We build palletising cells to order for clay brick plants, each for a single customer. We need a pneumatic gripper that clamps one layer of bricks and hangs from a palletising robot's wrist.

1. Volume: 60 a year, in small lots.
2. Load: twelve rows side by side at 75 mm pitch, each of four bricks on edge, 240 mm long and 115 mm high. A row is 960 mm long and the layer weighs 145 kg. Only the row ends are free to touch. Rows in one layer differ in length by up to 12 mm.
3. Hold every brick while the robot accelerates at 0.5 g in any direction.
4. Batches end with part layers, down to a single row. These must not damage the gripper, and nothing hard may touch a brick.
5. Open, it clears the rows by at least 90 mm at each end. Each side moves at 200 mm/s. The layer ends up within 5 mm of the wrist's centre.
6. Supply: regulated air at 0.5 MPa and 24 V DC from the robot. A clamped layer stays clamped if power, air or a hose fails. The robot must be told when it may lift.
7. Wrist: ISO 9409-1-250, with eleven M12 threads and one 12 mm pin hole on a 250 mm circle, and a 160 mm centring recess.
8. Mass without bricks: 280 kg at most.
9. Size: at most 1,000 mm across the rows, 1,450 mm along them and 950 mm high.
10. Duty: three layers a minute, two shifts, in abrasive clay dust. Worn contact faces are changed with hand tools, with the gripper still on the robot.
11. Other row counts and brick widths will follow. A new format should need no new tooling.
12. Price: middle of the market.
13. Making: a general fabrication shop with welding, sheet and plate cutting, bending, sawing, turning, milling and painting. Outside suppliers cast, forge, mould, heat-treat, plate and grind, and stock pneumatics and linear guides.

**Design reasoning**

**What holds a row of loose bricks**

A row weighs 145 / 12 = 12.1 kg, or 119 N. Nothing supports its two middle bricks except the end thrust, so the row has to act as a flat arch. At 1 g its mid-span moment is 119 × 960 / 8 = 14.3 N m. The thrust resists this with a lever from the line of pressure at the ends to the top edge in the middle. Pressing low makes that lever long.

The robot adds 0.5 g, so the shortest row must hold at 1.5 g. I assume friction of 0.5.

**Evening out unequal rows**

A rigid jaw would grip only the longest rows. I give each row its own leaf spring at each end: twelve fingers a jaw, 68 mm wide at 75 mm pitch. Each is spring steel, 6 mm thick, and bends over about 265 mm between its clamped root and the pad.

Two cylinders of 100 mm bore and 25 mm rod pull each jaw with 2 × 7,363 mm² × 0.5 MPa = 7.36 kN, or 614 N a finger. The finger then works at 614 × 265 / 408 mm³ = 400 MPa and bends 15 mm, a rate of 41 N/mm. A row 12 mm short loses 6 mm of bend at each end and keeps about 370 N, counting the leaf alone.

- Fingers of 8 mm would be 2.4 times as stiff, so a short row would lose far more of its force.
- Cylinders of 80 mm bore give 378 N a finger and leave the short row less than 200 N, which holds under 1.4 g.

The pad is a rubber wedge whose land sits about 19 mm above the finger tip. The arch is 96 mm high, and the short row holds 370 × 96 / 14,300 = 2.5 g. Its ends slip only at 2 × 0.5 × 370 / 119 = 3.1 g. A pad pressing at half the brick's height would hold 1.5 g, with no margin.

**Sliding jaws, pulled from inside**

A hinged jaw with a 430 mm arm would tilt 20 degrees and lift its pads 27 mm over a 150 mm opening. Sliding jaws keep the pads level.

Cylinders outside the jaws would make the gripper too long: an open jaw reaches 644 mm from the centre and a cylinder body adds 289 mm, so 1,866 mm in all against 1,450. I put the cylinders above the carriages with their rods pointing inward. The barrels travel with the jaws, and retracting the rods closes the clamp.

Opposite rods screw into one coupling, so in normal work their pulls cancel and the coupling's anchor carries only the difference.

With a 150 mm stroke, the pads stand 1,204 mm apart open and 904 mm closed. That gives 122 mm of clearance at each end and leaves 28 mm of closing stroke after contact. A 125 mm stroke would give 97 mm of clearance, or 91 mm beside a row 12 mm longer; I prefer the reserve.

A full layer takes 18 mm of the closing stroke, the pads' give included. That leaves 10 mm for wear, or 4 mm if every row is 12 mm short.

Seven rows would take 18 × 12 / 7 = 31 mm, so from there down the pistons end the closing, at 28 mm of bend at most. Beams set 14 mm further in would let it reach 42 mm. With the load at the land, stress there would be about 1,110 MPa, or 1,270 MPa with a row 12 mm longer, against an estimated yield of 1,350 MPa at 46 HRC. But past about 35 mm the finger leans so far that the pad's top edge takes the load. This shortens the spring, and a long row may then bend it past yield. At 28 mm the stress is 1,110 × 28 / 42 = 740 MPa, and a row 12 mm longer causes 1,110 × 34 / 42 = 900 MPa. The beam's relieved lower edge backs the finger at about 35 mm.

**Keeping both jaws in step**

Friction would let one jaw arrive first and push the layer aside. A rocker under the deck, with 95 mm cranks and two 445 mm links, ties the jaws together. Its pivot is level with both fork pins, so they move alike. A rack and pinion would do the same, but with open teeth in clay dust.

The tie has a price. If one throttle is shut and its relief valve sticks, the rocker brings the force of all four cylinders, 15.7 kN, onto one coupling's anchor. The anchor is 25 mm plate and sees 15.7 kN × 75.5 mm / 4,790 mm³ = 250 MPa at its root.

**Carrying the clamp's moment**

The rods pull 433 mm above the pads, so each jaw carries 7.36 × 0.433 = 3.2 kN m. Four size 25 ball blocks, in pairs 200 mm apart, take 8 kN each against a dynamic rating of 34.9 kN. They have wipers and grease nipples.

The arms are 80 × 60 × 4 mm S355 tube. Each takes 1.6 kN m, about 70 MPa. Two cross tubes and an 8 mm deck join them.

On the carriage, an 8 mm plate, the finger bar and sloping 4 mm webs form a closed three-cornered box. It carries the fingers' twist to a 16 mm rib under each guide. In plain torsion, the webs make plate and bar roughly nine times as stiff.

**Reaching the wrist**

A welded pedestal of foot, 133 mm column and top flange lifts the wrist face to 854 mm above the finger tips. The hoses arch below that face. Eight M12 screws hold the foot, and a long key reaches them through the wrist holes. A pressed ring provides the 160 mm pilot.

**Making sixty a year**

Castings would need patterns for every format. Instead, plates are laser-cut, thick lugs plasma-cut and tubes sawn, then welded in jigs. Fixed jigs would have to be altered for every format, so the locators of the welding and drilling jigs slide along a 1,000 mm bed. Guide seats, block seats and the finger bar's face are milled after welding, because they must be flat and parallel. Hangers, fork ears and rocker cheeks are reamed in pairs. Fingers are cut from annealed plate, hardened, tempered, edge-ground and peened. The pad is cut from an extruded profile, so one die serves any brick width.

Cylinders, guides, bearings, valves, fittings and switches are bought.

**Air and signals that fail safe**

A spring-centred 5/3 valve with closed centre stops the jaws when both coils are off. A pilot-operated check valve in each closing port holds the cylinder's air if a hose fails. Blue 12 mm hose opens and orange closes; both arch freely to the moving jaws.

With one throttle shut, the other cylinders could put 15.7 kN / 7,363 mm² = 2.1 MPa in the held one, which is rated for 1.0 MPa. So each cap carries a relief valve set to 0.8 MPa, between piston and throttle. A small one would not do: at 200 mm/s it must pass 7,854 mm² × 200 mm/s = 94 l/min, which is 1,040 l/min of free air at 1.0 MPa. I specify 1,100 l/min. The caps are ordered with two more G1/4 ports, above and below, so that one cylinder serves either side; the lower port is plugged.

Reed switches report open, gripped and closed empty. The robot lifts a full layer only when the gripped switch and the closing line's pressure switch are both on. The pressure switch is set to 0.45 MPa: a row 12 mm short then keeps 553 − 246 = 307 N and holds 2.1 g. Leads run along the arms' inner sides to a sealed distribution box.

Part layers close the jaws past the gripped switch, and seven rows or fewer look like an empty clamp. The cell's program releases those lifts by its own count of rows, and only with the pressure switch on and after the closing jaws have reached the gripped switch: by then even a row 12 mm short is held with about 370 N.

**Assembly and service**

Rails go under the painted frame first, then the blocks. Each jaw is built on the bench: fingers on the bar, beam over them, then screws. The jaw is lifted to its blocks. Couplings, cylinders with their relief valves, rocker and links follow, then pads, pedestal and air gear.

Each pad plate is held by two M6 screws reached from outside, below the beam. For service, the jaws are opened, the air is uncoupled and a button vents the opening line.

**Check against the brief**

- Volume, item 1: met; the processes suit small lots.
- Holding, items 2 and 3: met by calculation for upward acceleration, 2.1 g for a row 12 mm short at 0.45 MPa, the least at which the robot lifts, against 1.5 g; sideways to be tested.
- Part layers, item 4: met in that only rubber touches the bricks, and that a single row 12 mm longer causes 900 MPa in its fingers against a yield of 1,350 MPa. The fingers are still to be tested with a single row; rows all at one end of the jaws are to be tested too. Missed for regular part layers: seven rows or fewer put up to 740 MPa in the fingers each time, which calls for lower pressure and, for the fewest rows, a stop.
- Clearance: met against 90 mm, with 122 mm at nominal row length and 116 mm beside a row 12 mm longer.
- Speed: to be tested. Four cylinders at 200 mm/s need up to 2,260 l/min of free air through a 7.2 mm coupling. If the jaws are too slow, it must be wider.
- Centring within 5 mm: to be tested with bricks.
- Supply: met; the clamp is worked out at 0.5 MPa, and coils and switches take 24 V DC.
- Holding on failure: met by the circuit, leakage to be tested. Lift signal: to be tested for full layers, as row length shifts the gripped position by up to 6 mm, and pad wear adds to that, so the gripped switch must be chosen to stay on over the whole range, yet be off once the clamp has closed empty; for part layers it rests on the cell's count of rows and is to be tested too.
- Wrist: met, with eleven 13.5 mm holes and a 12 mm pin on a 250 mm circle, and the 160 mm pilot.
- Mass: met. A tally from sizes gives 245 kg against 280 kg. To be weighed.
- Size: met, 893 × 1,332 × 862 mm against 1,000 × 1,450 × 950 mm.
- Duty: finger life and dust sealing to be tested. Fatigue of the welds in arms and carriages has to be worked out before release. Pad change on the robot: met, two M6 screws a pad from outside.
- New formats without tooling: met. No die or pattern changes, and the jigs' locators are only reset. Even thirteen rows, 12 × 75 + 68 = 968 mm, fit their bed.
- Price: not costed; bought parts and shop hours have to be added up.

Weak spots that must be mended:

- The relief valves are still to be tried with a throttle shut. Until then the gripper must never run that way. The leakage test must include them, as a dusty seat could let a clamped layer go.
- If air is turned down to 0.3 MPa for soft bricks, a row 8 mm short holds about 1.4 g, counting the leaf alone, which falls short of the 1.5 g needed. The closing line's pressure switch then blocks the lift.
- The lower pressure for regular part layers has to be worked out from the finger-life test, with a setting of the pressure switch to match. To bend a single row's fingers any less, it would have to be under 41 N/mm × 28 mm / (2 × 7,363 mm²) = 0.08 MPa, and the switch works only from 0.1 MPa. The fewest rows therefore need a stop that ends the closing sooner.

The model that follows has neither that lower pressure nor the stop. Next:

1. Try the relief valves, and write the part-layer signal into the cell's program; release waits for both.
2. Try the new pressure setting and the part-layer signal on uneven rows, also before release.
3. Find the lower pressure and design the stop before release for part layers; release for full layers need not wait.

design.py (build123d, millimetres) builds the pieces and their assembly, and ends with product, the parts list, where each made piece names the folder of its shop programs. Part 1 of 3:

FILE: design.py
"""Pneumatic brick clamping gripper for a palletising robot.

Two jaws of twelve sprung fingers slide on ball guides under two arms. Four air cylinders, coupled rod to rod, draw them
together; a rocker and two links keep them centred. X runs along the beams, Y along the arms, Z up from the finger tips.
"""
import math

from build123d import *


# Threads and fits
PITCH = {4: 0.7, 6: 1, 8: 1.25, 10: 1.5}
CLEAR = {4: 4.5, 6: 6.6, 8: 9, 10: 11, 12: 13.5}
G18, G14, G38, G12 = (9.728, 0.907), (13.157, 1.337), (16.662, 1.337), (20.955, 1.814)  # ISO 228 pipe threads: diameter, pitch
LEAD_IN = 0.5
RUN_FIT = 0.05  # taken off each pin
PRESS_FIT = 0.08
FLOAT = 1  # play beside rolled plate and between welded pieces

# The load: twelve rows of four bricks on edge, gripped end to end with air at 0.5 MPa
PAYLOAD, ROW_L, PRESSURE = 145, 960, 0.5

# Fingers and pads
FINGERS, FINGER_PITCH = 12, 75
FINGER_W, FINGER_L = 68, 367
FINGER_T, FINGER_YIELD = 6, 18  # the pad gives so far under a twelfth of the clamp's force
ROOT_SCREW_Z = (304, 350)
PAD_SCREW_Z = (25, 95)
PAD_Z, PAD_H, PAD_PLATE_T = 2, 102, 6
PAD_WINDOW, PAD_WINDOW_Y = (48, 42), 63
PAD_T, PAD_LAND, PAD_CREASE_T, PAD_TOP_T = 18, 34, 15, 2
FINGER_X = [FINGER_PITCH * (k - (FINGERS - 1) / 2) for k in range(FINGERS)]
PAD_SECTION = [(0, 0), (PAD_H, 0), (PAD_H, PAD_TOP_T), (PAD_LAND, PAD_CREASE_T), (0, PAD_T)]
GRIP_Z = PAD_Z + PAD_LAND / 2

# Beam and carriage; Y is given for the far jaw, closed
STROKE = 150  # the cylinders' whole stroke, so that their cushions work at both ends
BEAM_L, BEAM_H, BEAM_T = (FINGERS - 1) * FINGER_PITCH + FINGER_W, 162, 12
BEAM_Y, BEAM_Z = 494, 215  # so far out that the pistons end the closing at 28 of bend
RELIEF_H, RELIEF_DEPTH, RELIEF_R = 68, 4, 3
ROOT_HOLE_D, ROOT_BORE_D, ROOT_BORE_DEPTH = 10, 15, 5.5  # coarse clearance, as the carriage plate sets the beam's height
TOP_SCREW_X = [x + FINGER_PITCH / 2 for x in FINGER_X[:-1]]
TOP_THREAD, TOP_DRILLED = 15, 19
TOP_HOLE_D = 7  # coarse clearance, as the beam lies on the fingers
CARRIAGE_W, CARRIAGE_T = 219, 8
TONGUE_W, TONGUE_L, TONGUE_R = 84, 150, 20
BLOCK_SEAT_L, BLOCK_SEAT_DEPTH, BLOCK_SEAT_R, BLOCK_SEAT_PLAY = 283, 2, 8.5, 2
BAR_H, BAR_T, BAR_SHOULDER = 90, 8, 2
WEB_W, WEB_T, WEB_ANGLE = 99, 4, 58
RIB_L, RIB_H, RIB_T, RIB_TOE, RIB_TAIL, RIB_CLIP = 336, 97, 16, 110, 14, 7
RUN_OUT_D, RUN_OUT_DEPTH = 10, 7
CARRIAGE_Z = BEAM_Z + BEAM_H
CARRIAGE_TOP = CARRIAGE_Z + CARRIAGE_T
FINGER_Y = BEAM_Y - BEAM_T
ROOT_Y = FINGER_Y - FINGER_T
BAR_Y, BAR_Z = ROOT_Y - BAR_T, CARRIAGE_Z - BAR_H
WEB_Y = BAR_Y - WEB_W * math.cos(math.radians(WEB_ANGLE))
PAD_Y = ROOT_Y - PAD_PLATE_T
GRIP = ROW_L / 2 - (PAD_Y - PAD_T)

# Ball guides, size 25 to ISO 12090 (HGR25 rail, HGW25CC block)
GUIDE_L, GUIDE_W, GUIDE_H, GUIDE_Y = 460, 23, 22, 340
GUIDE_HOLES, GUIDE_PITCH, GUIDE_BORE_DEPTH = 8, 60, 9
GUIDE_WAIST, GUIDE_WAIST_Z = 17, (8, 14)
BLOCK_W, BLOCK_L, BLOCK_STEEL_L, BLOCK_H, BLOCK_GAP, BLOCK_FLANGE, BLOCK_BODY_W = 70, 84, 58, 36, 5.5, 14, 47
BLOCK_HOLES, NIPPLE_L, NIPPLE_Z = (57, 45), 12, 7
BLOCK_Y = (160, 360)
SEAT_L, SEAT_W, SEAT_T, SEAT_SHOULDER = 1170, 50, 8, 4
BLOCK_SEAT_W = BLOCK_W + 2 * BLOCK_SEAT_PLAY
BLOCK_Z = CARRIAGE_TOP - BLOCK_SEAT_DEPTH
GUIDE_Z = BLOCK_Z + BLOCK_H
GUIDE_HOLE_Y = [GUIDE_PITCH * (k - (GUIDE_HOLES - 1) / 2) for k in range(GUIDE_HOLES)]
SEAT_HOLES = [s * GUIDE_Y + y for s in (-1, 1) for y in GUIDE_HOLE_Y]

# Frame
ARM_X, ARM_L, ARM_W, ARM_H = 187.5, 1308, 60, 80
CROSS_Y, CROSS_W, CROSS_H = 212, 100, 60
TUBE_WALL, TUBE_R, VENT_D = 4, 6, 8
CAP_T, CAP_INSET = 4, 2
END_H, END_T, END_HOLE_Z = 162, 12, 27
BUFFER_D, BUFFER_H, BUFFER_STUD = 25, 8, 12  # it stands 2 clear of the open jaw, and catches one that is unpinned
DECK_W, DECK_L, DECK_T = 310, 504, 8
DECK_HOLE_D = 50
ARM_Z = GUIDE_Z + SEAT_T
CROSS_Z = ARM_Z + ARM_H
DECK_Z = CROSS_Z + CROSS_H
DECK_TOP = DECK_Z + DECK_T
CROSS_L = 2 * ARM_X + ARM_W - 2 * CAP_T
WEB_L, MIDDLE_WEB_L = BEAM_L / 2 - ARM_X - RIB_T / 2, 2 * ARM_X - RIB_T
BLOCK_SEAT_X = (-ARM_X, ARM_X - BLOCK_SEAT_PLAY)  # the second seat's outer wall is the blocks' datum

# Pedestal; the wrist face is to ISO 9409-1-250: a 160 pilot, and M12 every 30 degrees on a 250 circle, one place taken by the 12 pin
FOOT_D, FOOT_T = 290, 13
FOOT_HOLE_D, DOWEL_D, DOWEL_L, DOWEL_WALL = 110, 10, 20, 2
COLUMN_D, COLUMN_H = 133, 253
COLUMN_WALL = 5
GUSSETS, GUSSET_W, GUSSET_H, GUSSET_T, GUSSET_NOSE = 4, 50, 130, 10, 10
FLANGE_D, FLANGE_T, WRIST_CIRCLE, WRIST_PLACES = 280, 13, 250, 12
FLANGE_HOLE, FLANGE_BORE, FLANGE_BORE_DEPTH = 80, 85, 10
WRIST_PIN_D, WRIST_PIN_L, WRIST_PIN_OUT, WRIST_PIN_PLACE = 12, 20, 8, 3
RING_D, RING_BORE, RING_T = 160, 70, 7
RING_PILOT_L = 9
COLUMN_Z = DECK_TOP + FOOT_T
FLANGE_Z = COLUMN_Z + COLUMN_H

# Tie-rod cylinder 100 x 150 with rear clevis CB100; its own Z runs from the front cap's face to the rear
CYL_X, CYL_Y, CYL_Z = 305, 95, 452
BORE, BARREL_D = 100, 106
CAP_SIDE, CAP_L, CAP_R, TIE_SQUARE, TIE_D = 112, 33, 6, 84, 10
TIE_NUT_D, TIE_NUT_L = 16, 20
SPIGOT_L, PISTON_L, CUSHION_D, CUSHION_L = 4, 65, 32, 25
NOSE_D, NOSE_L, ROD_D, ROD_OUT, ROD_THREAD_D, ROD_THREAD_L, ROD_PITCH = 45, 21, 25, 75, 20, 40, 1.5
ROD_BUSH_D, ROD_BUSH_L, WIPER_D, WIPER_L = 30, 20, 35, 8
PISTON_GROOVES = {"seal": (5, 8, 88), "wear": (20, 20, 95), "magnet": (47, 5, 88)}  # start, width, root diameter
CLEVIS_T, CLEVIS_REACH, CLEVIS_GAP, CLEVIS_W, CLEVIS_R, CLEVIS_PIN_D = 13, 32, 32.4, 64, 19, 20
CLEVIS_PIN_HEAD, CLEVIS_GRIP = (26, 4), CLEVIS_W + 0.2
CLIP_20, CLIP_28 = (19, 23.6, 1.2), (26.6, 34, 1.5)  # DIN 471: groove, outside, thickness
BARREL_L = STROKE + PISTON_L + 2 * SPIGOT_L
CYL_L = BARREL_L + 2 * CAP_L
PISTON_AT = CAP_L + SPIGOT_L + STROKE
LUG_Y = CYL_Y + CYL_L + CLEVIS_REACH

# Cylinder lugs on the carriage; heel and foot stand back from the clevis, with room for their welds
LUG_T, LUG_BACK, LUG_HEEL, LUG_FRONT, LUG_CROWN, LUG_BACK_R, LUG_FRONT_R = 30, 16, 5, 40, 24, 12, 30
LUG_FOOT_W, LUG_FOOT_L, LUG_FOOT_T, LUG_FOOT_Y = 110, 58, 12, 433
LUG_H = CYL_Z - CARRIAGE_TOP - LUG_FOOT_T

# Rod couplings float in their anchors. An anchor stands on a lug foot; when a shut throttle and a stuck relief valve hold one cylinder back, the rocker
# brings the force of all four onto it
ANCHOR_T, ANCHOR_R, ANCHOR_ROOT, ANCHOR_NECK, ANCHOR_NECK_R = 25, 28, (-8, 38), 26, 15
COUPLING_AF, COUPLING_D, COUPLING_L, COUPLING_THREAD = 32, 28, 90, 32  # each rod can be set 5 mm either way
ANCHOR_HOLE = COUPLING_D + 2 * FLOAT
SUPPORT_D, SUPPORT_BORE, SUPPORT_T = 40, 28.1, 2  # DIN 988; it backs the circlip across the gap round the coupling
COUPLING_FLOAT = 2  # along the rods
COUPLING_GRIP = ANCHOR_T + COUPLING_FLOAT + SUPPORT_T

# Rocker and links; the pivot is level with both fork pins, so the jaws move alike
PIVOT_Z, LINK_T, LINK_H, EYE_R, PIN_D = 430, 20, 20, 18, 16
ROCKER_R, ROCKER_ANGLE, LINK_L = 95, 53, 445
BUSH_D, BUSH_L, BUSH_PRESS = 20, 20, 0.04  # ISO 2795, s7 in H7
LINK_PIN_D, BALL_D, BALL_W, RACE_D, RACE_W, RACE_PRESS = 10, 19, 14, 22, 10.5, 0.03  # spherical plain bearing, ISO 12240-1 series K
LINK_PIN_HEAD, LINK_CLIP = (16, 3), (8, 16, 1)  # DIN 6799
FORK_GAP, EAR_T, EAR_BACK, EAR_FRONT, EAR_CROWN, EAR_R = 24, 10, 32, 52, 26, 15
FORK_BASE_W, FORK_BASE_L, FORK_BASE_T, FORK_BASE_Y = 125, 100, 15, 375
HUB_D, HUB_COLLAR_D, HUB_L, CHEEK_R, CHEEK_HOLE = 32, 40, 63, 28, 32.4
HANGER_GAP, HANGER_W, HANGER_T, HANGER_R = 64, 90, 8, 22
PIVOT_HEAD_D, PIVOT_HEAD_T, PIVOT_TIP, E_CLIP = 22, 4, 3, (12, 23, 1.3)  # DIN 6799
GRIND_RELIEF = (15, 2)  # root diameter and width of the round groove under the pin's head
FORK_W = FORK_GAP + 2 * EAR_T
LINK_GRIP = FORK_W + FLOAT
PIVOT_GRIP = HANGER_GAP + 2 * HANGER_T + FLOAT
CRANK_Y = ROCKER_R * math.sin(math.radians(ROCKER_ANGLE))
CRANK_Z = ROCKER_R * math.cos(math.radians(ROCKER_ANGLE))
LINK_SLOPE = math.degrees(math.asin(CRANK_Z / LINK_L))
LINK_SWING = math.ceil(math.degrees(math.asin(ROCKER_R / LINK_L)) - LINK_SLOPE)
FORK_Y = math.sqrt(LINK_L**2 - CRANK_Z**2) - CRANK_Y
EAR_H = PIVOT_Z - CARRIAGE_TOP - FORK_BASE_T

# Air gear: 5/3 valve with G1/2 ports, push-in fittings for 12 mm hose
VALVE_X, VALVE_Y, VALVE_L, VALVE_W, VALVE_H = -103, -225, 100, 50, 35
VALVE_HOLES, EXHAUST_X, WORK_X = ((-42, 17), (42, 17)), 31.5, 18
SPOOL_D, SPOOL_LANDS = 18, (-45, -27, 9, 40)
PILOT_L, COIL_L, COIL_W, COIL_H = 22, 32, 36, 30
DIN_PLUG = (22, 28, 28)
HOSE_D, SOCKET_D, SOCKET_DEPTH, AIR_WAY = 12, 21, 16, 9
STUD_L, PORT_DEPTH, FITTING_AF, FITTING_HEX_L = 10, 13, 24, 8
THROTTLE_OUT, THROTTLE_REACH, ELBOW_OUT, LONG_ELBOW_OUT, ELBOW_REACH, TEE_REACH = 21, 34, 23, 45, 30, 29
THROTTLE_LEAN = 25
PILOT_D, PILOT_REACH, PILOT_DEPTH, PILOT_OUT, GAUGE_L = 4, 24, 10, 37, 22
TIE_W, TIE_T, TIE_PITCH = 3.6, 1.3, 11  # the tie draws the two hoses in to this size
INLET_X, INLET_Y, INLET_ANGLE = 121, -180, 40
INLET_L, INLET_W, INLET_H, INLET_WAY_Z, INLET_HOLES = 36, 45, 30, 13, ((-11, -16), (11, 16))
INLET_WAY, SWITCH_WAY = 15.25, 11.8  # tap drills of G3/8 and G1/4
OUTLET_L, PRESSURE_SWITCH_H, BLEED_L, RELIEF_VALVE_H = 24, 30, 18, 45

# Wiring: passive box with eight M12 sockets (IEC 61076-2-101) and an M23 trunk connector
BOX_L, BOX_W, BOX_H, BOX_SCREW_X, BOX_SOCKET_PITCH = 124, 48, 20, 56, 26
PLUG_D, PLUG_L, PLUG_THREAD_L, LEAD_D = 15, 36, 8, 4
REED_L, REED_SIDE, REED_CLIP_D, REED_CLIP_L, REED_OFFSET = 28, 10, 18, 12, 13
LEAD_CLIP_Y, LEAD_CLIP_D, LEAD_CLIP_BORE, LEAD_CLIP_W, LEAD_CLIP_T, LEAD_CLIP_REACH = 110, 15, 9.6, 9, 1, 13  # DIN 3016
LEAD_TIE_Y, LEAD_TIE_SPAN = 148, 4.4
BOX_SOCKETS = [(BOX_SOCKET_PITCH * (i - 1.5), BOX_SOCKET_PITCH * (j - 0.5)) for j in range(2) for i in range(4)]

LOW = (Align.CENTER, Align.CENTER, Align.MIN)
HIGH = (Align.CENTER, Align.CENTER, Align.MAX)
ALONG_X, ALONG_Y = Location(Plane.YZ), Location(Plane.XZ)  # a plate stood up: its Z points to +X, or to -Y
FLIP = Rot(180, 0, 0)
VALVE_AT = Pos(VALVE_X, VALVE_Y, DECK_TOP + VALVE_H / 2)
INLET_AT = Pos(INLET_X, INLET_Y, DECK_TOP) * Rot(0, 0, INLET_ANGLE)
VALVE_SCREWS = [(VALVE_X + x, VALVE_Y + y) for x, y in VALVE_HOLES]
INLET_SCREWS = [tuple((INLET_AT * Pos(x, y)).position)[:2] for x, y in INLET_HOLES]


def polar(d, count, start=0):
    return [(d / 2 * math.cos(a), d / 2 * math.sin(a)) for a in (math.radians(start + 360 * k / count) for k in range(count))]


def grid(across, along):
    return [(i * across / 2, j * along / 2) for j in (-1, 1) for i in (-1, 1)]


WRIST_PIN = polar(WRIST_CIRCLE, WRIST_PLACES)[WRIST_PIN_PLACE]
WRIST_HOLES = [hole for hole in polar(WRIST_CIRCLE, WRIST_PLACES) if hole != WRIST_PIN]
FOOT_HOLES = [hole for k, hole in enumerate(polar(WRIST_CIRCLE, WRIST_PLACES)) if k % 3]  # a long key reaches them through the wrist holes
DOWELS = polar(WRIST_CIRCLE, 2)
BLOCK_SCREWS = [(s * ARM_X + u, y + v) for s in (-1, 1) for y in BLOCK_Y for u, v in grid(*BLOCK_HOLES)]
TIE_RODS = grid(TIE_SQUARE, TIE_SQUARE)


# Shared features

def half_section(*points):
    """The half section (radius, height) of a round piece, to be revolved about Z."""
    with BuildSketch(Plane.XZ) as section:
        with BuildLine():
            Polyline(*points, close=True)
        make_face()
    return section.sketch


def reamed(d, length):
    """A through hole from z = 0 up, with a lead-in at both mouths."""
    r = d / 2
    with BuildPart() as hole:
        revolve(half_section((0, 0), (r + LEAD_IN, 0), (r, LEAD_IN), (r, length - LEAD_IN), (r + LEAD_IN, length), (0, length)), Axis.Z)
    return hole.part


def tapped(m, thread, drilled):
    """A blind tapped hole from z = 0 down, with its lead-in and the drill's point."""
    r, core = m / 2, (m - PITCH[m]) / 2
    point = core / math.tan(math.radians(59))
    with BuildPart() as hole:
        revolve(half_section((0, 0), (r + LEAD_IN, 0), (r, -LEAD_IN), (r, -thread), (core, -thread), (core, -drilled), (0, -drilled - point)), Axis.Z)
    return hole.part


def hexagon(af, z=0):
    with BuildSketch(Plane.XY.offset(z)) as flats:
        RegularPolygon(af / 2, 6, major_radius=False)
    return flats.sketch


def tangent(x, y, r, side):
    """Where a line from (x, y) touches the circle of radius r about the origin."""
    angle = math.atan2(y, x) + side * math.acos(r / math.hypot(x, y))
    return r * math.cos(angle), r * math.sin(angle)


def ring(outside, inside, length):
    with BuildPart() as part:
        Cylinder(outside / 2, length, align=LOW)
        Hole(inside / 2)
    return part.part


# Frame

def make_arm():
    with BuildPart() as arm:
        with BuildSketch():
            RectangleRounded(ARM_W, ARM_H, TUBE_R)
            RectangleRounded(ARM_W - 2 * TUBE_WALL, ARM_H - 2 * TUBE_WALL, TUBE_R - TUBE_WALL, mode=Mode.SUBTRACT)
        extrude(amount=ARM_L / 2, both=True)
        with BuildSketch(Plane.XZ):  # in the underside, run-outs for the guide seat's taps
            with Locations(*[(0, y) for y in SEAT_HOLES]):
                Circle(VENT_D / 2)
        extrude(amount=ARM_H, mode=Mode.SUBTRACT)
        with Locations(*[Pos(ARM_W / 2, 0, s * LEAD_CLIP_Y) * Rot(0, 90, 0) for s in (-1, 1)]):
            Cylinder(4 / 2, TUBE_WALL, align=HIGH, mode=Mode.SUBTRACT)  # in the inner side, M4 for the lead clips and as weld vents
    return arm.part


def make_cross_tube():
    with BuildPart() as tube:
        with BuildSketch():
            RectangleRounded(CROSS_W, CROSS_H, TUBE_R)
            RectangleRounded(CROSS_W - 2 * TUBE_WALL, CROSS_H - 2 * TUBE_WALL, TUBE_R - TUBE_WALL, mode=Mode.SUBTRACT)
        extrude(amount=CROSS_L / 2, both=True)
        with BuildSketch(Plane.XZ):  # weld vent in the underside
            Circle(VENT_D / 2)
        extrude(amount=CROSS_H, mode=Mode.SUBTRACT)
    return tube.part


def make_rear_cross_tube():
    """The same tube, tapped for the distribution box."""
    with BuildPart() as tube:
        add(make_cross_tube())
        with Locations(*[Pos(CROSS_W / 2, 0, s * BOX_SCREW_X) * Rot(0, 90, 0) for s in (-1, 1)]):
            Cylinder(4 / 2, TUBE_WALL, align=HIGH, mode=Mode.SUBTRACT)
    return tube.part


def make_tube_cap():
    with BuildPart() as cap:
        with BuildSketch():
            RectangleRounded(CROSS_W - 2 * CAP_INSET, CROSS_H - 2 * CAP_INSET, TUBE_R - CAP_INSET)
        extrude(amount=CAP_T)
    return cap.part


def make_end_plate():
    """Closes an arm and hangs down to keep the jaw on its rails; the origin is in the buffer's thread."""
    with BuildPart() as plate:
        with BuildSketch():
            with Locations((0, END_H / 2 - END_HOLE_Z)):
                RectangleRounded(ARM_W, END_H, TUBE_R)
        extrude(amount=END_T)
        add(reamed(8, END_T), mode=Mode.SUBTRACT)
    return plate.part


def make_guide_seat():
    """Runs under an arm from jaw to jaw and is welded along both of the tube's corners, so that the rails pull on its side walls
    and no weld ends where the arm is bent. Both rails lie against its shoulder; z = 0 is the welded face."""
    with BuildPart() as seat:
        Box(SEAT_L, SEAT_W, SEAT_T + SEAT_SHOULDER, align=LOW)
        with Locations((0, GUIDE_W / 2, SEAT_T)):
            Box(SEAT_L, SEAT_W, SEAT_SHOULDER, align=(Align.CENTER, Align.MAX, Align.MIN), mode=Mode.SUBTRACT)
        with Locations(*[(x, 0) for x in SEAT_HOLES]):
            Hole(6 / 2)
    return seat.part


def make_deck():
    with BuildPart() as deck:
        with BuildSketch():
            RectangleRounded(DECK_W, DECK_L, 5)
            Circle(DECK_HOLE_D / 2, mode=Mode.SUBTRACT)
            with Locations(*FOOT_HOLES):
                Circle(CLEAR[12] / 2, mode=Mode.SUBTRACT)
        extrude(amount=DECK_T)
        with Locations(*DOWELS):
            add(reamed(DOWEL_D, DECK_T), mode=Mode.SUBTRACT)
        with Locations(*VALVE_SCREWS, *INLET_SCREWS):
            add(reamed(4, DECK_T), mode=Mode.SUBTRACT)
    return deck.part


def make_hanger():
    top = DECK_Z - PIVOT_Z
    left, right = tangent(-HANGER_W / 2, top, HANGER_R, 1), tangent(HANGER_W / 2, top, HANGER_R, -1)
    with BuildPart() as hanger:
        with BuildSketch():
            with BuildLine():
                Polyline(right, (HANGER_W / 2, top), (-HANGER_W / 2, top), left)
                ThreePointArc(left, (0, -HANGER_R), right)
            make_face()
        extrude(amount=HANGER_T)
        add(reamed(PIN_D, HANGER_T), mode=Mode.SUBTRACT)
    return hanger.part


def make_rod_anchor():
    """It tapers from its root to the eye, as its moment falls."""
    root = ARM_X + ARM_W / 2 + LUG_FOOT_T - CYL_X
    low, high = (root, ANCHOR_ROOT[0]), (root, ANCHOR_ROOT[1])
    with BuildPart() as anchor:
        with BuildSketch() as outline:
            with BuildLine():
                Polyline((0, ANCHOR_NECK / 2), high, low, (0, -ANCHOR_NECK / 2), close=True)
            make_face()
            Circle(ANCHOR_R)
            fillet(outline.vertices().filter_by(lambda v: root / 2 < v.X < 0), ANCHOR_NECK_R)
            Circle(ANCHOR_HOLE / 2, mode=Mode.SUBTRACT)
        extrude(amount=ANCHOR_T)
    return anchor.part


def make_rod_coupling():
    """Joins two opposite piston rods (M20 x 1.5); z = 0 is its middle."""
    end, r, shoulder = COUPLING_L / 2, COUPLING_D / 2, ANCHOR_T / 2
    groove = shoulder - COUPLING_GRIP
    groove_end = groove - CLIP_28[2] - 0.1
    thread, core = ROD_THREAD_D / 2, (ROD_THREAD_D - ROD_PITCH) / 2
    with BuildPart() as coupling:
        extrude(hexagon(COUPLING_AF, shoulder), amount=end - shoulder)
        revolve(half_section((0, -end), (r - 1, -end), (r, 1 - end), (r, groove_end), (CLIP_28[0] / 2, groove_end),
                             (CLIP_28[0] / 2, groove), (r, groove), (r, shoulder), (0, shoulder)), Axis.Z)
        bore = [(thread + LEAD_IN, end), (thread, end - LEAD_IN), (thread, end - COUPLING_THREAD), (core, end - COUPLING_THREAD)]
        revolve(half_section((0, end), *bore, *[(x, -z) for x, z in bore[::-1]], (0, -end)), Axis.Z, mode=Mode.SUBTRACT)
    return coupling.part


# Pedestal

def make_foot():
    with BuildPart() as foot:
        with BuildSketch():
            Circle(FOOT_D / 2)
            Circle(FOOT_HOLE_D / 2, mode=Mode.SUBTRACT)
        extrude(amount=FOOT_T)
        with Locations(*DOWELS):
            Hole(DOWEL_D / 2)
        chamfer(foot.edges().group_by(Axis.Z)[0].filter_by(lambda e: e.radius < DOWEL_D), LEAD_IN)
        with Locations(*FOOT_HOLES):
            Hole(CLEAR[12] / 2)
    return foot.part


def make_column():
    return ring(COLUMN_D, COLUMN_D - 2 * COLUMN_WALL, COLUMN_H)


def make_gusset():
    with BuildPart() as gusset:
        with BuildSketch():
            with BuildLine():  # the clipped corner clears the column's weld
                Polyline((GUSSET_NOSE, 0), (GUSSET_W, 0), (GUSSET_W, GUSSET_NOSE), (GUSSET_NOSE, GUSSET_H), (0, GUSSET_H), (0, GUSSET_NOSE), close=True)
            make_face()
        extrude(amount=GUSSET_T)
    return gusset.part


def make_top_flange():
    with BuildPart() as flange:
        Cylinder(FLANGE_D / 2, FLANGE_T, align=LOW)
        with Locations((0, 0, FLANGE_T)):
            CounterBoreHole(FLANGE_HOLE / 2, FLANGE_BORE / 2, FLANGE_BORE_DEPTH)
        with Locations(WRIST_PIN):
            Hole(WRIST_PIN_D / 2)
        mouths = flange.faces().sort_by(Axis.Z)[-1].inner_wires().edges()
        chamfer(mouths, LEAD_IN)
        with Locations(*WRIST_HOLES):
            Hole(CLEAR[12] / 2)
    return flange.part


def make_centring_ring():
    """Pressed into the top flange; it enters the wrist's 160 H8 recess."""
    pilot, outside, inside = (FLANGE_BORE + PRESS_FIT) / 2, (RING_D - RUN_FIT) / 2, RING_BORE / 2
    with BuildPart() as centring:
        revolve(half_section((inside, -RING_PILOT_L), (pilot - 1, -RING_PILOT_L), (pilot, 1 - RING_PILOT_L), (pilot, 0), (outside, 0),
                             (outside, RING_T - 1), (outside - 1, RING_T), (inside + 1, RING_T), (inside, RING_T - 1)), Axis.Z)
    return centring.part


# Carriage

def make_carriage_plate():
    """A tongue runs inward under each arm to the inner guide block. The origin is under the middle of the outer edge."""
    tip = -CARRIAGE_W - TONGUE_L
    with BuildPart() as plate:
        with BuildSketch() as outline:
            Rectangle(BEAM_L, CARRIAGE_W, align=(Align.CENTER, Align.MAX))
            with Locations(*[(s * ARM_X, tip) for s in (-1, 1)]):
                Rectangle(TONGUE_W, TONGUE_L, align=(Align.CENTER, Align.MIN))
            tips, inner, outer = outline.vertices().group_by(Axis.Y)
            left, *roots, right = inner.sort_by(Axis.X)
            fillet([*tips, *outer, left, right], 2)
            fillet([outline.vertices().sort_by_distance(root)[0] for root in roots], TONGUE_R)
        extrude(amount=CARRIAGE_T)
        with BuildSketch(Plane.XY.offset(CARRIAGE_T)):
            with Locations(*[(x, tip) for x in BLOCK_SEAT_X]):
                RectangleRounded(BLOCK_SEAT_W, 2 * BLOCK_SEAT_L, BLOCK_SEAT_R)
        extrude(amount=-BLOCK_SEAT_DEPTH, mode=Mode.SUBTRACT)
        with Locations(*[(x, -BEAM_T / 2) for x in TOP_SCREW_X]):
            Hole(TOP_HOLE_D / 2)
        with Locations(*[(x, y - BEAM_Y) for x, y in BLOCK_SCREWS]):
            Hole(CLEAR[8] / 2)
    return plate.part


def make_finger_bar():
    """All fingers of a jaw are screwed to it, their top ends square against its shoulder. z = 0 is its back, y = 0 its lower edge."""
    with BuildPart() as bar:
        Box(BEAM_L, BAR_H, BAR_T + BAR_SHOULDER, align=(Align.CENTER, Align.MIN, Align.MIN))
        with Locations((0, 0, BAR_T)):
            Box(BEAM_L, FINGER_L - BAR_Z, BAR_SHOULDER, align=(Align.CENTER, Align.MIN, Align.MIN), mode=Mode.SUBTRACT)
        with Locations(*[(x, z - BAR_Z) for x in FINGER_X for z in ROOT_SCREW_Z]):
            Hole(8 / 2)
    return bar.part


def web_strip(length):
    """Closes carriage plate and finger bar to a three-cornered box, which takes the fingers' moment to the ribs. It leans on the
    bar's back above the lower edge; its square edge makes a groove there, which the weld fills to the strip's thickness."""
    with BuildPart() as strip:
        Box(length, WEB_W, WEB_T, align=(Align.CENTER, Align.MIN, Align.MIN))
    return strip.part


def make_web():
    return web_strip(WEB_L)


def make_middle_web():
    return web_strip(MIDDLE_WEB_L)


def make_rib():
    """Stands under both blocks of one guide. The origin is in the corner between carriage plate and finger bar."""
    r = RUN_OUT_D / 2
    with BuildPart() as run_out:  # for the tap that goes through the finger bar
        revolve(half_section((0, 0), (r, 0), (r, -RUN_OUT_DEPTH), (0, -RUN_OUT_DEPTH - r / math.tan(math.radians(59)))), Axis.Z)
    with BuildPart() as rib:
        with BuildSketch():
            with BuildLine():  # the clipped corner clears the bar's weld
                Polyline((-RIB_CLIP, 0), (-RIB_L, 0), (-RIB_L, -RIB_TAIL), (-RIB_TOE, -RIB_H), (0, -RIB_H), (0, -RIB_CLIP), close=True)
            make_face()
        extrude(amount=RIB_T)
        with Locations(*[Pos(0, z - CARRIAGE_Z, RIB_T / 2) * Rot(0, 90, 0) for z in ROOT_SCREW_Z]):
            add(run_out.part, mode=Mode.SUBTRACT)
    return rib.part


def make_lug_foot():
    with BuildPart() as foot:
        with BuildSketch():
            RectangleRounded(LUG_FOOT_W, LUG_FOOT_L, 2)
        extrude(amount=LUG_FOOT_T)
    return foot.part


def make_lug():
    """Takes the 20 mm pin of the cylinder's clevis."""
    with BuildPart() as lug:
        with BuildSketch() as outline:
            with BuildLine():
                Polyline((-LUG_HEEL, -LUG_H), (LUG_FRONT, -LUG_H), (LUG_CROWN + 10, LUG_CROWN), (-LUG_BACK, LUG_CROWN), (-LUG_BACK, -LUG_BACK), close=True)
            make_face()
            back, front = outline.vertices().group_by(Axis.Y)[-1].sort_by(Axis.X)
            fillet(back, LUG_BACK_R)
            fillet(outline.vertices().sort_by_distance(front)[0], LUG_FRONT_R)
        extrude(amount=LUG_T)
        add(reamed(CLEVIS_PIN_D, LUG_T), mode=Mode.SUBTRACT)
    return lug.part


def make_fork_base():
    with BuildPart() as base:
        with BuildSketch():
            RectangleRounded(FORK_BASE_W, FORK_BASE_L, 2)
        extrude(amount=FORK_BASE_T)
    return base.part


def make_fork_ear():
    with BuildPart() as ear:
        with BuildSketch() as outline:
            with BuildLine():
                Polyline((-EAR_BACK, -EAR_H), (EAR_FRONT, -EAR_H), (EAR_FRONT, EAR_CROWN), (-EAR_BACK, EAR_CROWN), close=True)
            make_face()
            fillet(outline.vertices().group_by(Axis.Y)[-1], EAR_R)
        extrude(amount=EAR_T)
        add(reamed(LINK_PIN_D, EAR_T), mode=Mode.SUBTRACT)
    return ear.part


# Beam and fingers

def make_beam():
    """Clamps the fingers' roots. Below them it is relieved, so that they bend over a long length; its lower edge backs a finger that is
    bent too far. z = 0 is the face against the fingers, y = 0 the lower edge."""
    hole = tapped(6, TOP_THREAD, TOP_DRILLED)
    with BuildPart() as beam:
        Box(BEAM_L, BEAM_H, BEAM_T, align=(Align.CENTER, Align.MIN, Align.MIN))
        fillet(beam.edges().filter_by(Axis.Z), 2)
        Box(BEAM_L, RELIEF_H, RELIEF_DEPTH, align=(Align.CENTER, Align.MIN, Align.MIN), mode=Mode.SUBTRACT)
        fillet(beam.edges().filter_by(Axis.X).sort_by_distance((0, RELIEF_H, 0))[0], RELIEF_R)
        with Locations(*[(x, z - BEAM_Z, BEAM_T) for x in FINGER_X for z in ROOT_SCREW_Z]):
            CounterBoreHole(ROOT_HOLE_D / 2, ROOT_BORE_D / 2, ROOT_BORE_DEPTH)
        with Locations(*[Pos(x, BEAM_H, BEAM_T / 2) * Rot(-90, 0, 0) for x in TOP_SCREW_X]):
            add(hole, mode=Mode.SUBTRACT)
    return beam.part


def make_finger(width=FINGER_W):
    """A leaf spring that evens out the rows of bricks: 400 MPa in a full layer."""
    with BuildPart() as finger:
        with BuildSketch():
            with Locations((0, FINGER_L / 2)):
                RectangleRounded(width, FINGER_L, 3)
            for m, heights in ((8, ROOT_SCREW_Z), (6, PAD_SCREW_Z)):
                with Locations(*[(0, z) for z in heights]):
                    Circle(CLEAR[m] / 2, mode=Mode.SUBTRACT)
        extrude(amount=FINGER_T)
    return finger.part


def make_pad_plate():
    """y = 0 is its lower edge. The window saves weight above the pad's land."""
    with BuildPart() as plate:
        with BuildSketch():
            with Locations((0, PAD_H / 2)):
                RectangleRounded(FINGER_W, PAD_H, 1)
            with Locations((0, PAD_WINDOW_Y)):
                RectangleRounded(*PAD_WINDOW, 5, mode=Mode.SUBTRACT)
        extrude(amount=PAD_PLATE_T)
        with Locations(*[(0, z - PAD_Z) for z in PAD_SCREW_Z]):
            add(reamed(6, PAD_PLATE_T), mode=Mode.SUBTRACT)
    return plate.part


def make_pad():
    """A rubber wedge over the whole plate. Its land lies flat when the finger is bent, low on the end brick, so that the row hangs as a high arch."""
    with BuildPart() as pad:
        with BuildSketch(Plane.YZ):
            with BuildLine():
                Polyline(*PAD_SECTION, close=True)
            make_face()
        extrude(amount=FINGER_W / 2, both=True)
    return pad.part


# Rocker and links

def make_link():
    """The origin is in the eye at the jaw."""
    with BuildPart() as link:
        with BuildSketch() as outline:
            with Locations((0, 0), (LINK_L, 0)):
                Circle(EYE_R)
            with Locations((LINK_L / 2, 0)):
                Rectangle(LINK_L, LINK_H)
            fillet(outline.vertices().filter_by(lambda v: abs(abs(v.Y) - LINK_H / 2) < 0.01), EYE_R)
        extrude(amount=LINK_T)
        with Locations((0, 0), (LINK_L, 0)):
            add(reamed(RACE_D, LINK_T), mode=Mode.SUBTRACT)
    return link.part


def make_rocker_cheek():
    lean = math.asin((CHEEK_R - EYE_R) / ROCKER_R)
    hub = CHEEK_R * math.sin(lean), CHEEK_R * math.cos(lean)
    eye = ROCKER_R + EYE_R * math.sin(lean), EYE_R * math.cos(lean)
    with BuildPart() as cheek:
        with BuildSketch():
            with BuildLine():
                for s in (-1, 1):
                    ThreePointArc((-hub[0], s * hub[1]), (0, s * CHEEK_R), (hub[0], s * hub[1]))
                    ThreePointArc((s * eye[0], eye[1]), (s * (ROCKER_R + EYE_R), 0), (s * eye[0], -eye[1]))
                    for t in (-1, 1):
                        Line((s * hub[0], t * hub[1]), (s * eye[0], t * eye[1]))
            make_face()
            Circle(CHEEK_HOLE / 2, mode=Mode.SUBTRACT)
        extrude(amount=EAR_T)
        with Locations((-ROCKER_R, 0), (ROCKER_R, 0)):
            add(reamed(LINK_PIN_D, EAR_T), mode=Mode.SUBTRACT)
    return cheek.part


def make_rocker_hub():
    """Its collar spaces the two cheeks; z = 0 is its middle."""
    end, r = HUB_L / 2, HUB_D / 2
    half = [(HUB_COLLAR_D / 2, FORK_GAP / 2), (r, FORK_GAP / 2), (r, end - 1), (r - 1, end), (0, end)]
    with BuildPart() as hub:
        revolve(half_section(*half, *[(x, -z) for x, z in half[::-1]]), Axis.Z)
        with Locations((0, 0, -end)):
            add(reamed(BUSH_D, HUB_L), mode=Mode.SUBTRACT)
    return hub.part


def relief(root, width, z):
    """The section of a round-bottomed groove that starts at z."""
    with BuildSketch(Plane.XZ) as groove:
        with Locations((root / 2 + width / 2, z + width / 2)):
            Circle(width / 2)
            Rectangle(width, width, align=(Align.MIN, Align.CENTER))
    return groove.sketch


def make_pivot_pin():
    """z = 0 is under the head."""
    r, head, groove = (PIN_D - RUN_FIT) / 2, PIVOT_HEAD_D / 2, PIVOT_GRIP + E_CLIP[2] + 0.05
    tip = groove + PIVOT_TIP
    with BuildPart() as pin:
        revolve(half_section((0, -PIVOT_HEAD_T), (head, -PIVOT_HEAD_T), (head, 0), (r + 1, 0), (r, 1), (r, PIVOT_GRIP), (E_CLIP[0] / 2, PIVOT_GRIP),
                             (E_CLIP[0] / 2, groove), (r, groove), (r, tip - 1), (r - 1, tip), (0, tip)), Axis.Z)
        revolve(relief(*GRIND_RELIEF, 0), Axis.Z, mode=Mode.SUBTRACT)
    return pin.part


def make_inlet_block():
    """G3/8 in and out along X, G1/4 on top for the supply's pressure switch."""
    with BuildPart() as block:
        Box(INLET_L, INLET_W, INLET_H, align=LOW)
        with Locations(*INLET_HOLES):
            Hole(CLEAR[4] / 2)
        with Locations(Pos(0, 0, INLET_WAY_Z) * Rot(0, 90, 0)):
            Cylinder(INLET_WAY / 2, INLET_L, mode=Mode.SUBTRACT)
        for s in (-1, 1):
            with Locations(Pos(s * INLET_L / 2, 0, INLET_WAY_Z) * Rot(0, s * 90, 0)):
                Cylinder(G38[0] / 2, STUD_L + 1, align=HIGH, mode=Mode.SUBTRACT)
        with Locations((0, 0, INLET_H)):
            Cylinder(SWITCH_WAY / 2, INLET_H / 2, align=HIGH, mode=Mode.SUBTRACT)
            Cylinder(G14[0] / 2, STUD_L, align=HIGH, mode=Mode.SUBTRACT)
    return block.part


# Bought: cylinder

def cap_tap(s):
    """A cap's G1/4 port on its -Y or +Y side."""
    return Pos(0, s * CAP_SIDE / 2, CAP_L / 2) * Rot(-s * 90, 0, 0)


def cylinder_cap():
    """What both caps share: z = 0 is the outer face, the port looks to +X."""
    with BuildPart() as cap:
        with BuildSketch():
            RectangleRounded(CAP_SIDE, CAP_SIDE, CAP_R)
        extrude(amount=CAP_L)
        Cylinder(BORE / 2, CAP_L + SPIGOT_L, align=LOW)
        with Locations((0, 0, CAP_L + SPIGOT_L)):
            Cylinder(CUSHION_D / 2 + 2, CAP_L + SPIGOT_L - 9, align=HIGH, mode=Mode.SUBTRACT)
        with Locations(*TIE_RODS):
            Hole(TIE_D / 2)
            Cylinder(TIE_NUT_D / 2, TIE_NUT_L, align=LOW, mode=Mode.SUBTRACT)
        with Locations(Pos(CAP_SIDE / 2, 0, CAP_L / 2) * Rot(0, 90, 0)):
            Cylinder(G12[0] / 2, PORT_DEPTH, align=HIGH, mode=Mode.SUBTRACT)
            Cylinder(AIR_WAY / 2 + 1, CAP_SIDE / 2, align=HIGH, mode=Mode.SUBTRACT)
            with Locations((0, 24)):  # cushion needle in its recess
                Cylinder(5, 4, align=HIGH, mode=Mode.SUBTRACT)
                Cylinder(2.5, 4, align=HIGH)
        with Locations(*[cap_tap(s) for s in (-1, 1)]):  # they meet the main port behind the cushion
            Cylinder(G14[0] / 2, PORT_DEPTH, align=HIGH, mode=Mode.SUBTRACT)
            Cylinder(AIR_WAY / 2, CAP_SIDE / 2, align=HIGH, mode=Mode.SUBTRACT)
    return cap.part


def make_front_cap():
    with BuildPart() as cap:
        add(cylinder_cap())
        Cylinder(NOSE_D / 2, NOSE_L, align=HIGH)
        Hole(ROD_D / 2 + 0.5)
        with Locations((0, 0, -NOSE_L)):
            Cylinder(WIPER_D / 2, WIPER_L, align=LOW, mode=Mode.SUBTRACT)
            Cylinder(ROD_BUSH_D / 2, WIPER_L + ROD_BUSH_L, align=LOW, mode=Mode.SUBTRACT)
    return cap.part


def make_rear_cap():
    return cylinder_cap()


def make_barrel():
    return ring(BARREL_D, BORE, BARREL_L)


def make_tie_rod():
    """With its two sleeve nuts, which are tapped M10 for mountings."""
    with BuildPart() as rod:
        Cylinder(TIE_D / 2, CYL_L, align=LOW)
        with Locations(Pos(), Pos(0, 0, CYL_L) * FLIP):
            Cylinder(TIE_NUT_D / 2, TIE_NUT_L, align=LOW)
            Cylinder(10 / 2, TIE_NUT_L - 4, align=LOW, mode=Mode.SUBTRACT)
    return rod.part


def make_piston_rod():
    """With a cushion spear on each side of the piston."""
    r, spear, shoulder = (ROD_D - RUN_FIT) / 2, CUSHION_D / 2, ROD_THREAD_L - ROD_OUT
    front, rear = PISTON_AT, PISTON_AT + PISTON_L
    with BuildPart() as rod:
        revolve(half_section((0, -ROD_OUT), (ROD_THREAD_D / 2 - 1, -ROD_OUT), (ROD_THREAD_D / 2, 1 - ROD_OUT), (ROD_THREAD_D / 2, shoulder), (r, shoulder),
                             (r, front - CUSHION_L), (spear, front - CUSHION_L + 4), (spear, front), (10, front), (10, rear), (spear, rear),
                             (spear, rear + CUSHION_L - 4), (r, rear + CUSHION_L), (0, rear + CUSHION_L)), Axis.Z)
        with Locations(*[(s * ROD_D * 0.64, 0, shoulder) for s in (-1, 1)]):  # spanner flats
            Box(10, ROD_D, 10, align=LOW, mode=Mode.SUBTRACT)
    return rod.part


def make_piston():
    with BuildPart() as piston:
        Cylinder(BORE / 2 - 0.5, PISTON_L, align=LOW)
        Hole(10)
        for start, width, root in PISTON_GROOVES.values():
            with BuildSketch(Plane.XY.offset(start)):
                Circle(BORE / 2)
                Circle(root / 2, mode=Mode.SUBTRACT)
            extrude(amount=width, mode=Mode.SUBTRACT)
    return piston.part


def make_piston_seal():
    return ring(BORE, PISTON_GROOVES["seal"][2], PISTON_GROOVES["seal"][1])


def make_piston_magnet():
    return ring(BORE - 2, PISTON_GROOVES["magnet"][2], PISTON_GROOVES["magnet"][1])


def make_wear_ring():
    return ring(BORE - 0.1, PISTON_GROOVES["wear"][2], PISTON_GROOVES["wear"][1])


def make_rod_bush():
    return ring(ROD_BUSH_D, ROD_D, ROD_BUSH_L)


def make_rod_wiper():
    return ring(WIPER_D, ROD_D - RUN_FIT, WIPER_L)


def make_clevis():
    with BuildPart() as clevis:
        with BuildSketch():
            RectangleRounded(CAP_SIDE, CAP_SIDE, CAP_R)
            with Locations(*TIE_RODS):
                Circle(CLEAR[10] / 2, mode=Mode.SUBTRACT)
        extrude(amount=CLEVIS_T)
        for x in (-CLEVIS_W / 2, CLEVIS_GAP / 2):
            with BuildSketch(Plane.YZ.offset(x)):
                with Locations((0, CLEVIS_REACH)):
                    Circle(CLEVIS_R)
                    Rectangle(2 * CLEVIS_R, CLEVIS_REACH, align=(Align.CENTER, Align.MAX))
                    Circle(CLEVIS_PIN_D / 2, mode=Mode.SUBTRACT)
            extrude(amount=(CLEVIS_W - CLEVIS_GAP) / 2)
        chamfer(clevis.edges().filter_by(GeomType.CIRCLE).filter_by(lambda e: e.radius > CLEVIS_R - 1 and abs(e.center().X) < CLEVIS_GAP / 2 + 1), 1)
    return clevis.part


def headed_pin(d, head, grip, retainer):
    """z = 0 is under the head; the groove for the clip lies at the end of the grip."""
    r, root, groove = (d - RUN_FIT) / 2, retainer[0] / 2, grip + retainer[2] + 0.05
    tip = groove + head[1]
    with BuildPart() as pin:
        revolve(half_section((0, -head[1]), (head[0] / 2, -head[1]), (head[0] / 2, 0), (r, 0), (r, grip), (root, grip), (root, groove),
                             (r, groove), (r, tip - 1), (r - 1, tip), (0, tip)), Axis.Z)
    return pin.part


def make_clevis_pin():
    return headed_pin(CLEVIS_PIN_D, CLEVIS_PIN_HEAD, CLEVIS_GRIP, CLIP_20)


def make_link_pin():
    return headed_pin(LINK_PIN_D, LINK_PIN_HEAD, LINK_GRIP, LINK_CLIP)


# Bought: guides, bushes, buffers

def guide_section(play):
    """The rail's waisted section, hanging from z = 0."""
    w, waist = GUIDE_W / 2 + play, GUIDE_WAIST / 2 + play
    top, bottom = GUIDE_WAIST_Z
    half = [(w, 0), (w, 3 - top), (waist, -top), (waist, -bottom), (w, -bottom - 3), (w, 2 - GUIDE_H - play), (w - 2, -GUIDE_H - play)]
    with BuildSketch(Plane.XZ) as section:
        with BuildLine():
            Polyline(*half, *[(-x, z) for x, z in half[::-1]], close=True)
        make_face()
    return section.sketch


def make_guide_rail():
    with BuildPart() as rail:
        extrude(guide_section(0), amount=GUIDE_L / 2, both=True)
        with Locations(*[Pos(0, y, -GUIDE_H) * FLIP for y in GUIDE_HOLE_Y]):
            CounterBoreHole(7 / 2, 11 / 2, GUIDE_BORE_DEPTH)
    return rail.part


def make_guide_block():
    """z = 0 is its mounting face; the grease nipple looks to +Y."""
    with BuildPart() as block:
        Box(BLOCK_W, BLOCK_STEEL_L, BLOCK_FLANGE, align=LOW)
        with Locations((0, 0, 1)):
            Box(BLOCK_BODY_W, BLOCK_L, BLOCK_H - BLOCK_GAP - 1, align=LOW)
        extrude(Pos(0, 0, BLOCK_H) * guide_section(RUN_FIT), amount=BLOCK_L, both=True, mode=Mode.SUBTRACT)
        with Locations(*grid(*BLOCK_HOLES)):
            Hole(8 / 2)
        with Locations(Pos(0, BLOCK_L / 2, NIPPLE_Z) * Rot(-90, 0, 0)):
            Cylinder(4, NIPPLE_L / 3, align=LOW)
            Cylinder(3, NIPPLE_L, align=LOW)
    return block.part


def make_bush():
    with BuildPart() as bush:
        Cylinder((BUSH_D + BUSH_PRESS) / 2, BUSH_L, align=LOW)
        Hole(PIN_D / 2)
        chamfer(bush.edges().filter_by(GeomType.CIRCLE), 0.3)
    return bush.part


def make_link_bearing():
    """The outer ring; z = 0 is its middle."""
    with BuildPart() as race:
        Cylinder((RACE_D + RACE_PRESS) / 2, RACE_W)
        chamfer(race.edges().filter_by(GeomType.CIRCLE), 0.3)
        Sphere((BALL_D + RUN_FIT) / 2, mode=Mode.SUBTRACT)
    return race.part


def make_link_ball():
    """It tilts in its ring and slides on its pin, so that a fork may be welded out of line."""
    with BuildPart() as ball:
        Sphere(BALL_D / 2)
        Cylinder(BALL_D, BALL_W, mode=Mode.INTERSECT)
        Hole(LINK_PIN_D / 2)
    return ball.part


def make_buffer():
    with BuildPart() as buffer:
        Cylinder(BUFFER_D / 2, BUFFER_H, align=LOW)
        fillet(buffer.edges().sort_by(Axis.Z)[-1], 2)
        Cylinder(8 / 2, BUFFER_STUD, align=HIGH)
    return buffer.part


# Bought: air gear. A fitting's origin is in the port's face, its thread points to -Z and its socket to +X

def port_stud(thread=G12[0], af=FITTING_AF):
    with BuildPart() as stud:
        extrude(hexagon(af), amount=FITTING_HEX_L)
        Cylinder(thread / 2, STUD_L - 1, align=HIGH)
    return stud.part


def hose_socket(reach, mode):
    """A push-in socket along the current Z: its body, or the room in it."""
    with BuildPart() as socket:
        if mode == Mode.ADD:
            revolve(half_section((0, 0), (SOCKET_D / 2 - 1, 0), (SOCKET_D / 2 - 1, reach - 18), (SOCKET_D / 2, reach - 17), (SOCKET_D / 2, reach - 4),
                                 (8, reach - 4), (8, reach - 2), (10, reach - 2), (10, reach), (0, reach)), Axis.Z)
        else:
            revolve(half_section((0, 0), (AIR_WAY / 2, 0), (AIR_WAY / 2, reach - SOCKET_DEPTH), (HOSE_D / 2, reach - SOCKET_DEPTH),
                                 (HOSE_D / 2, reach), (0, reach)), Axis.Z)
    add(socket.part, mode=mode)


def elbow(out, reach, body_d):
    with BuildPart() as fitting:
        add(port_stud())
        Cylinder(body_d / 2, out + 11, align=LOW)
        for mode in (Mode.ADD, Mode.SUBTRACT):
            with Locations(Pos(0, 0, out) * Rot(0, 90, 0)):
                hose_socket(reach, mode)
        with Locations((0, 0, out + 5)):
            Cylinder(AIR_WAY / 2 + 0.5, out + 5 + STUD_L, align=HIGH, mode=Mode.SUBTRACT)
    return fitting.part


def port_throttle(top, pilot_out, way):
    """A banjo with its needle on top. A small socket at pilot_out looks to -X; its passage ends at way from the axis."""
    with BuildPart() as throttle:
        add(elbow(THROTTLE_OUT, THROTTLE_REACH, 23))
        with Locations((0, 0, top)):
            Cylinder(23 / 2, top - THROTTLE_OUT - 10, align=HIGH)
            Cylinder(3, 8, align=LOW)
        extrude(hexagon(12, top), amount=3)
        with Locations((0, 0, top + 8)):
            Cylinder(7, 6, align=LOW)
        with Locations(Pos(-PILOT_REACH, 0, pilot_out) * Rot(0, -90, 0)):
            Cylinder(5, PILOT_REACH - 8, align=HIGH)
            Cylinder(PILOT_D / 2, PILOT_DEPTH, align=HIGH, mode=Mode.SUBTRACT)
            Cylinder(PILOT_D / 2 - 0.75, PILOT_REACH - way, align=HIGH, mode=Mode.SUBTRACT)
    return throttle.part


def make_throttle():
    """In the opening port; the second outlet of its ring gives the pilot air."""
    return port_throttle(THROTTLE_OUT + 11, THROTTLE_OUT, 0)


def make_check_throttle():
    """In the closing port; its check valve keeps the air in the cylinder until pilot air lifts it."""
    return port_throttle(PILOT_OUT + 6, PILOT_OUT, 8)


def make_valve_elbow():
    return elbow(ELBOW_OUT, ELBOW_REACH, 22)


def gauge_elbow(out, thread):
    """A banjo whose bolt has a port on top."""
    with BuildPart() as fitting:
        add(elbow(out, ELBOW_REACH, 22))
        extrude(hexagon(19, out + 11), amount=GAUGE_L - 11)
        with Locations((0, 0, out + GAUGE_L)):
            Cylinder(thread[0] / 2, STUD_L, align=HIGH, mode=Mode.SUBTRACT)
            Cylinder(2.5, GAUGE_L, align=HIGH, mode=Mode.SUBTRACT)
    return fitting.part


def make_bleed_elbow():
    return gauge_elbow(ELBOW_OUT, G18)


def make_long_elbow():
    return gauge_elbow(LONG_ELBOW_OUT, G14)


def make_tee():
    """The run lies along X, the branch points to +Z."""
    with BuildPart() as tee:
        for mode in (Mode.ADD, Mode.SUBTRACT):
            with Locations(Rot(0, 90, 0), Rot(0, -90, 0), Pos()):
                hose_socket(TEE_REACH, mode)
    return tee.part


def cable_tie(span, width):
    """Drawn tight round a bundle that lies side by side along X."""
    with BuildPart() as tie:
        with BuildSketch():
            SlotCenterToCenter(span, width + 2 * TIE_T)
            with Locations((0, width / 2 + 2.5)):
                Rectangle(6, 5)
            SlotCenterToCenter(span, width, mode=Mode.SUBTRACT)
        extrude(amount=TIE_W / 2, both=True)
    return tie.part


def make_hose_tie():
    return cable_tie(TIE_PITCH, TIE_PITCH)


def make_lead_tie():
    return cable_tie(LEAD_TIE_SPAN, TIE_D)


def make_outlet_fitting():
    with BuildPart() as fitting:
        add(port_stud(G38[0], 22))
        for mode in (Mode.ADD, Mode.SUBTRACT):
            hose_socket(OUTLET_L, mode)
        Hole(AIR_WAY / 2)
    return fitting.part


def make_inlet_valve():
    """Non-return valve with a coupling nipple (DN 7.2, European profile) for the robot's supply hose."""
    with BuildPart() as valve:
        add(port_stud(G38[0], 22))
        revolve(half_section((0, 0), (10, 0), (10, 22), (6, 24), (6, 29), (4.7, 30), (4.7, 32), (6, 33), (6, 36), (5, 37), (5, 43), (0, 43)), Axis.Z)
        Hole(7.2 / 2)
    return valve.part


def make_pressure_switch():
    with BuildPart() as switch:
        add(port_stud(G14[0], 19))
        Cylinder(9, PRESSURE_SWITCH_H, align=LOW)
        chamfer(switch.edges().sort_by(Axis.Z)[-1], 2)
        Cylinder(1.5, STUD_L, align=HIGH, mode=Mode.SUBTRACT)
    return switch.part

def make_bleed_valve():
    """Before any service the jaws are opened and the air is uncoupled; this button then vents the opening line. It cannot let a load go."""
    with BuildPart() as valve:
        add(port_stud(G18[0], 14))
        Cylinder(3, BLEED_L, align=LOW)
        with Locations((0, 0, BLEED_L)):
            Cylinder(6, 4, align=HIGH)
        Cylinder(1.5, STUD_L, align=HIGH, mode=Mode.SUBTRACT)
    return valve.part


def make_relief_valve():
    """On top of each cap, between piston and throttle."""
    with BuildPart() as valve:
        add(port_stud(G14[0], 19))
        Cylinder(9, RELIEF_VALVE_H, align=LOW)
        chamfer(valve.edges().sort_by(Axis.Z)[-1], 2)
        Cylinder(3, STUD_L, align=HIGH, mode=Mode.SUBTRACT)
    return valve.part


def make_cap_plug():
    """Shuts the port under each cap."""
    with BuildPart() as plug:
        Cylinder(G14[0] / 2, STUD_L - 1, align=HIGH)
        Cylinder(9, 3, align=LOW)
        extrude(hexagon(6, 3), amount=-6, mode=Mode.SUBTRACT)
    return plug.part


def make_silencer():
    with BuildPart() as silencer:
        add(port_stud())
        revolve(half_section((0, FITTING_HEX_L), (10, FITTING_HEX_L), (9, FITTING_HEX_L + 3), (0, FITTING_HEX_L + 3)), Axis.Z)
        with Locations((0, 0, FITTING_HEX_L)):
            Cylinder(7, FITTING_HEX_L + STUD_L, align=HIGH, mode=Mode.SUBTRACT)
    return silencer.part


VALVE_PORTS = [(-EXHAUST_X, -1), (0, -1), (EXHAUST_X, -1), (-WORK_X, 1), (WORK_X, 1)]  # exhaust, supply, exhaust; close, open


def valve_port(x, side):
    return Pos(x, side * VALVE_W / 2) * Rot(-side * 90, 0, 0)


def make_valve_body():
    with BuildPart() as body:
        Box(VALVE_L, VALVE_W, VALVE_H)
        chamfer(body.edges().filter_by(Axis.X), 1)
        Cylinder(SPOOL_D / 2, VALVE_L, rotation=(0, 90, 0), mode=Mode.SUBTRACT)
        with Locations(*[valve_port(*port) for port in VALVE_PORTS]):
            Cylinder(G12[0] / 2, PORT_DEPTH, align=HIGH, mode=Mode.SUBTRACT)
            Cylinder(AIR_WAY / 2, VALVE_W / 2, align=HIGH, mode=Mode.SUBTRACT)
        with Locations(*VALVE_HOLES):
            Hole(CLEAR[4] / 2)
    return body.part


def make_valve_spool():
    """As it stands while the closing coil is on: supply to the front caps, rear caps to exhaust. With both coils off it shuts all ports."""
    with BuildPart() as spool:
        Cylinder(4, VALVE_L, rotation=(0, 90, 0))
        with Locations(*[(x, 0) for x in SPOOL_LANDS]):
            Cylinder(SPOOL_D / 2, 5, rotation=(0, 90, 0))
    return spool.part


def make_solenoid():
    """Pilot housing, coil and coil nut along +X from the valve's end face."""
    with BuildPart() as solenoid:
        with Locations((PILOT_L / 2, 0)):
            Box(PILOT_L, VALVE_W, VALVE_H - 1)
        with Locations((PILOT_L + COIL_L / 2, 0)):
            Box(COIL_L, COIL_W, COIL_H)
        fillet(solenoid.edges().filter_by(Axis.X), 2)
        with Locations(Pos(PILOT_L + COIL_L, 0) * Rot(0, 90, 0)):
            Cylinder(9, 7.5, align=LOW)
        with Locations((PILOT_L / 2, 0, (VALVE_H - 1) / 2)):  # manual override
            Cylinder(3, 2, align=HIGH, mode=Mode.SUBTRACT)
        with Locations(*[(PILOT_L + COIL_L / 2, s * COIL_W / 2) for s in (-1, 1)]):  # form B socket, either side
            Box(12, 12, 8, mode=Mode.SUBTRACT)
    return solenoid.part


def make_coil_plug():
    """EN 175301-803 form B; z = 0 lies on the coil, the lead leaves to +X."""
    width, height, depth = DIN_PLUG
    with BuildPart() as plug:
        Box(width, height, depth, align=LOW)
        fillet(plug.edges().filter_by(Axis.Z), 3)
        Box(12, 8, 6, align=HIGH)
        with Locations(Pos(width / 2, 0, depth - 10) * Rot(0, 90, 0)):
            Cylinder(7, 12, align=LOW)
    return plug.part


def make_reed_switch():
    """Its clip takes a tie rod on the Z axis and opens toward the barrel, at -X."""
    with BuildPart() as switch:
        Cylinder(REED_CLIP_D / 2, REED_CLIP_L)
        with Locations((0, REED_OFFSET)):
            Box(REED_SIDE, REED_SIDE, REED_L)
        with Locations((-math.sqrt(2) * TIE_SQUARE / 2, 0)):
            Hole(BARREL_D / 2)
        Hole(TIE_D / 2)
        Box(REED_CLIP_D, TIE_D, REED_L, align=(Align.MAX, Align.CENTER, Align.CENTER), mode=Mode.SUBTRACT)
    return switch.part


def make_lead_clip():
    """A rubber-lined P-clip; the origin is under its screw, the leads run along Y."""
    with BuildPart() as clip:
        with BuildSketch(Plane.XZ):
            with Locations((-LEAD_CLIP_W / 2, 0)):
                Rectangle(LEAD_CLIP_REACH + LEAD_CLIP_W / 2, LEAD_CLIP_T, align=(Align.MIN, Align.MIN))
            with Locations((LEAD_CLIP_REACH, LEAD_CLIP_D / 2 + LEAD_CLIP_T / 2)):
                Circle(LEAD_CLIP_D / 2)
                Circle(LEAD_CLIP_BORE / 2, mode=Mode.SUBTRACT)
        extrude(amount=LEAD_CLIP_W / 2, both=True)
        Hole(CLEAR[4] / 2)
    return clip.part
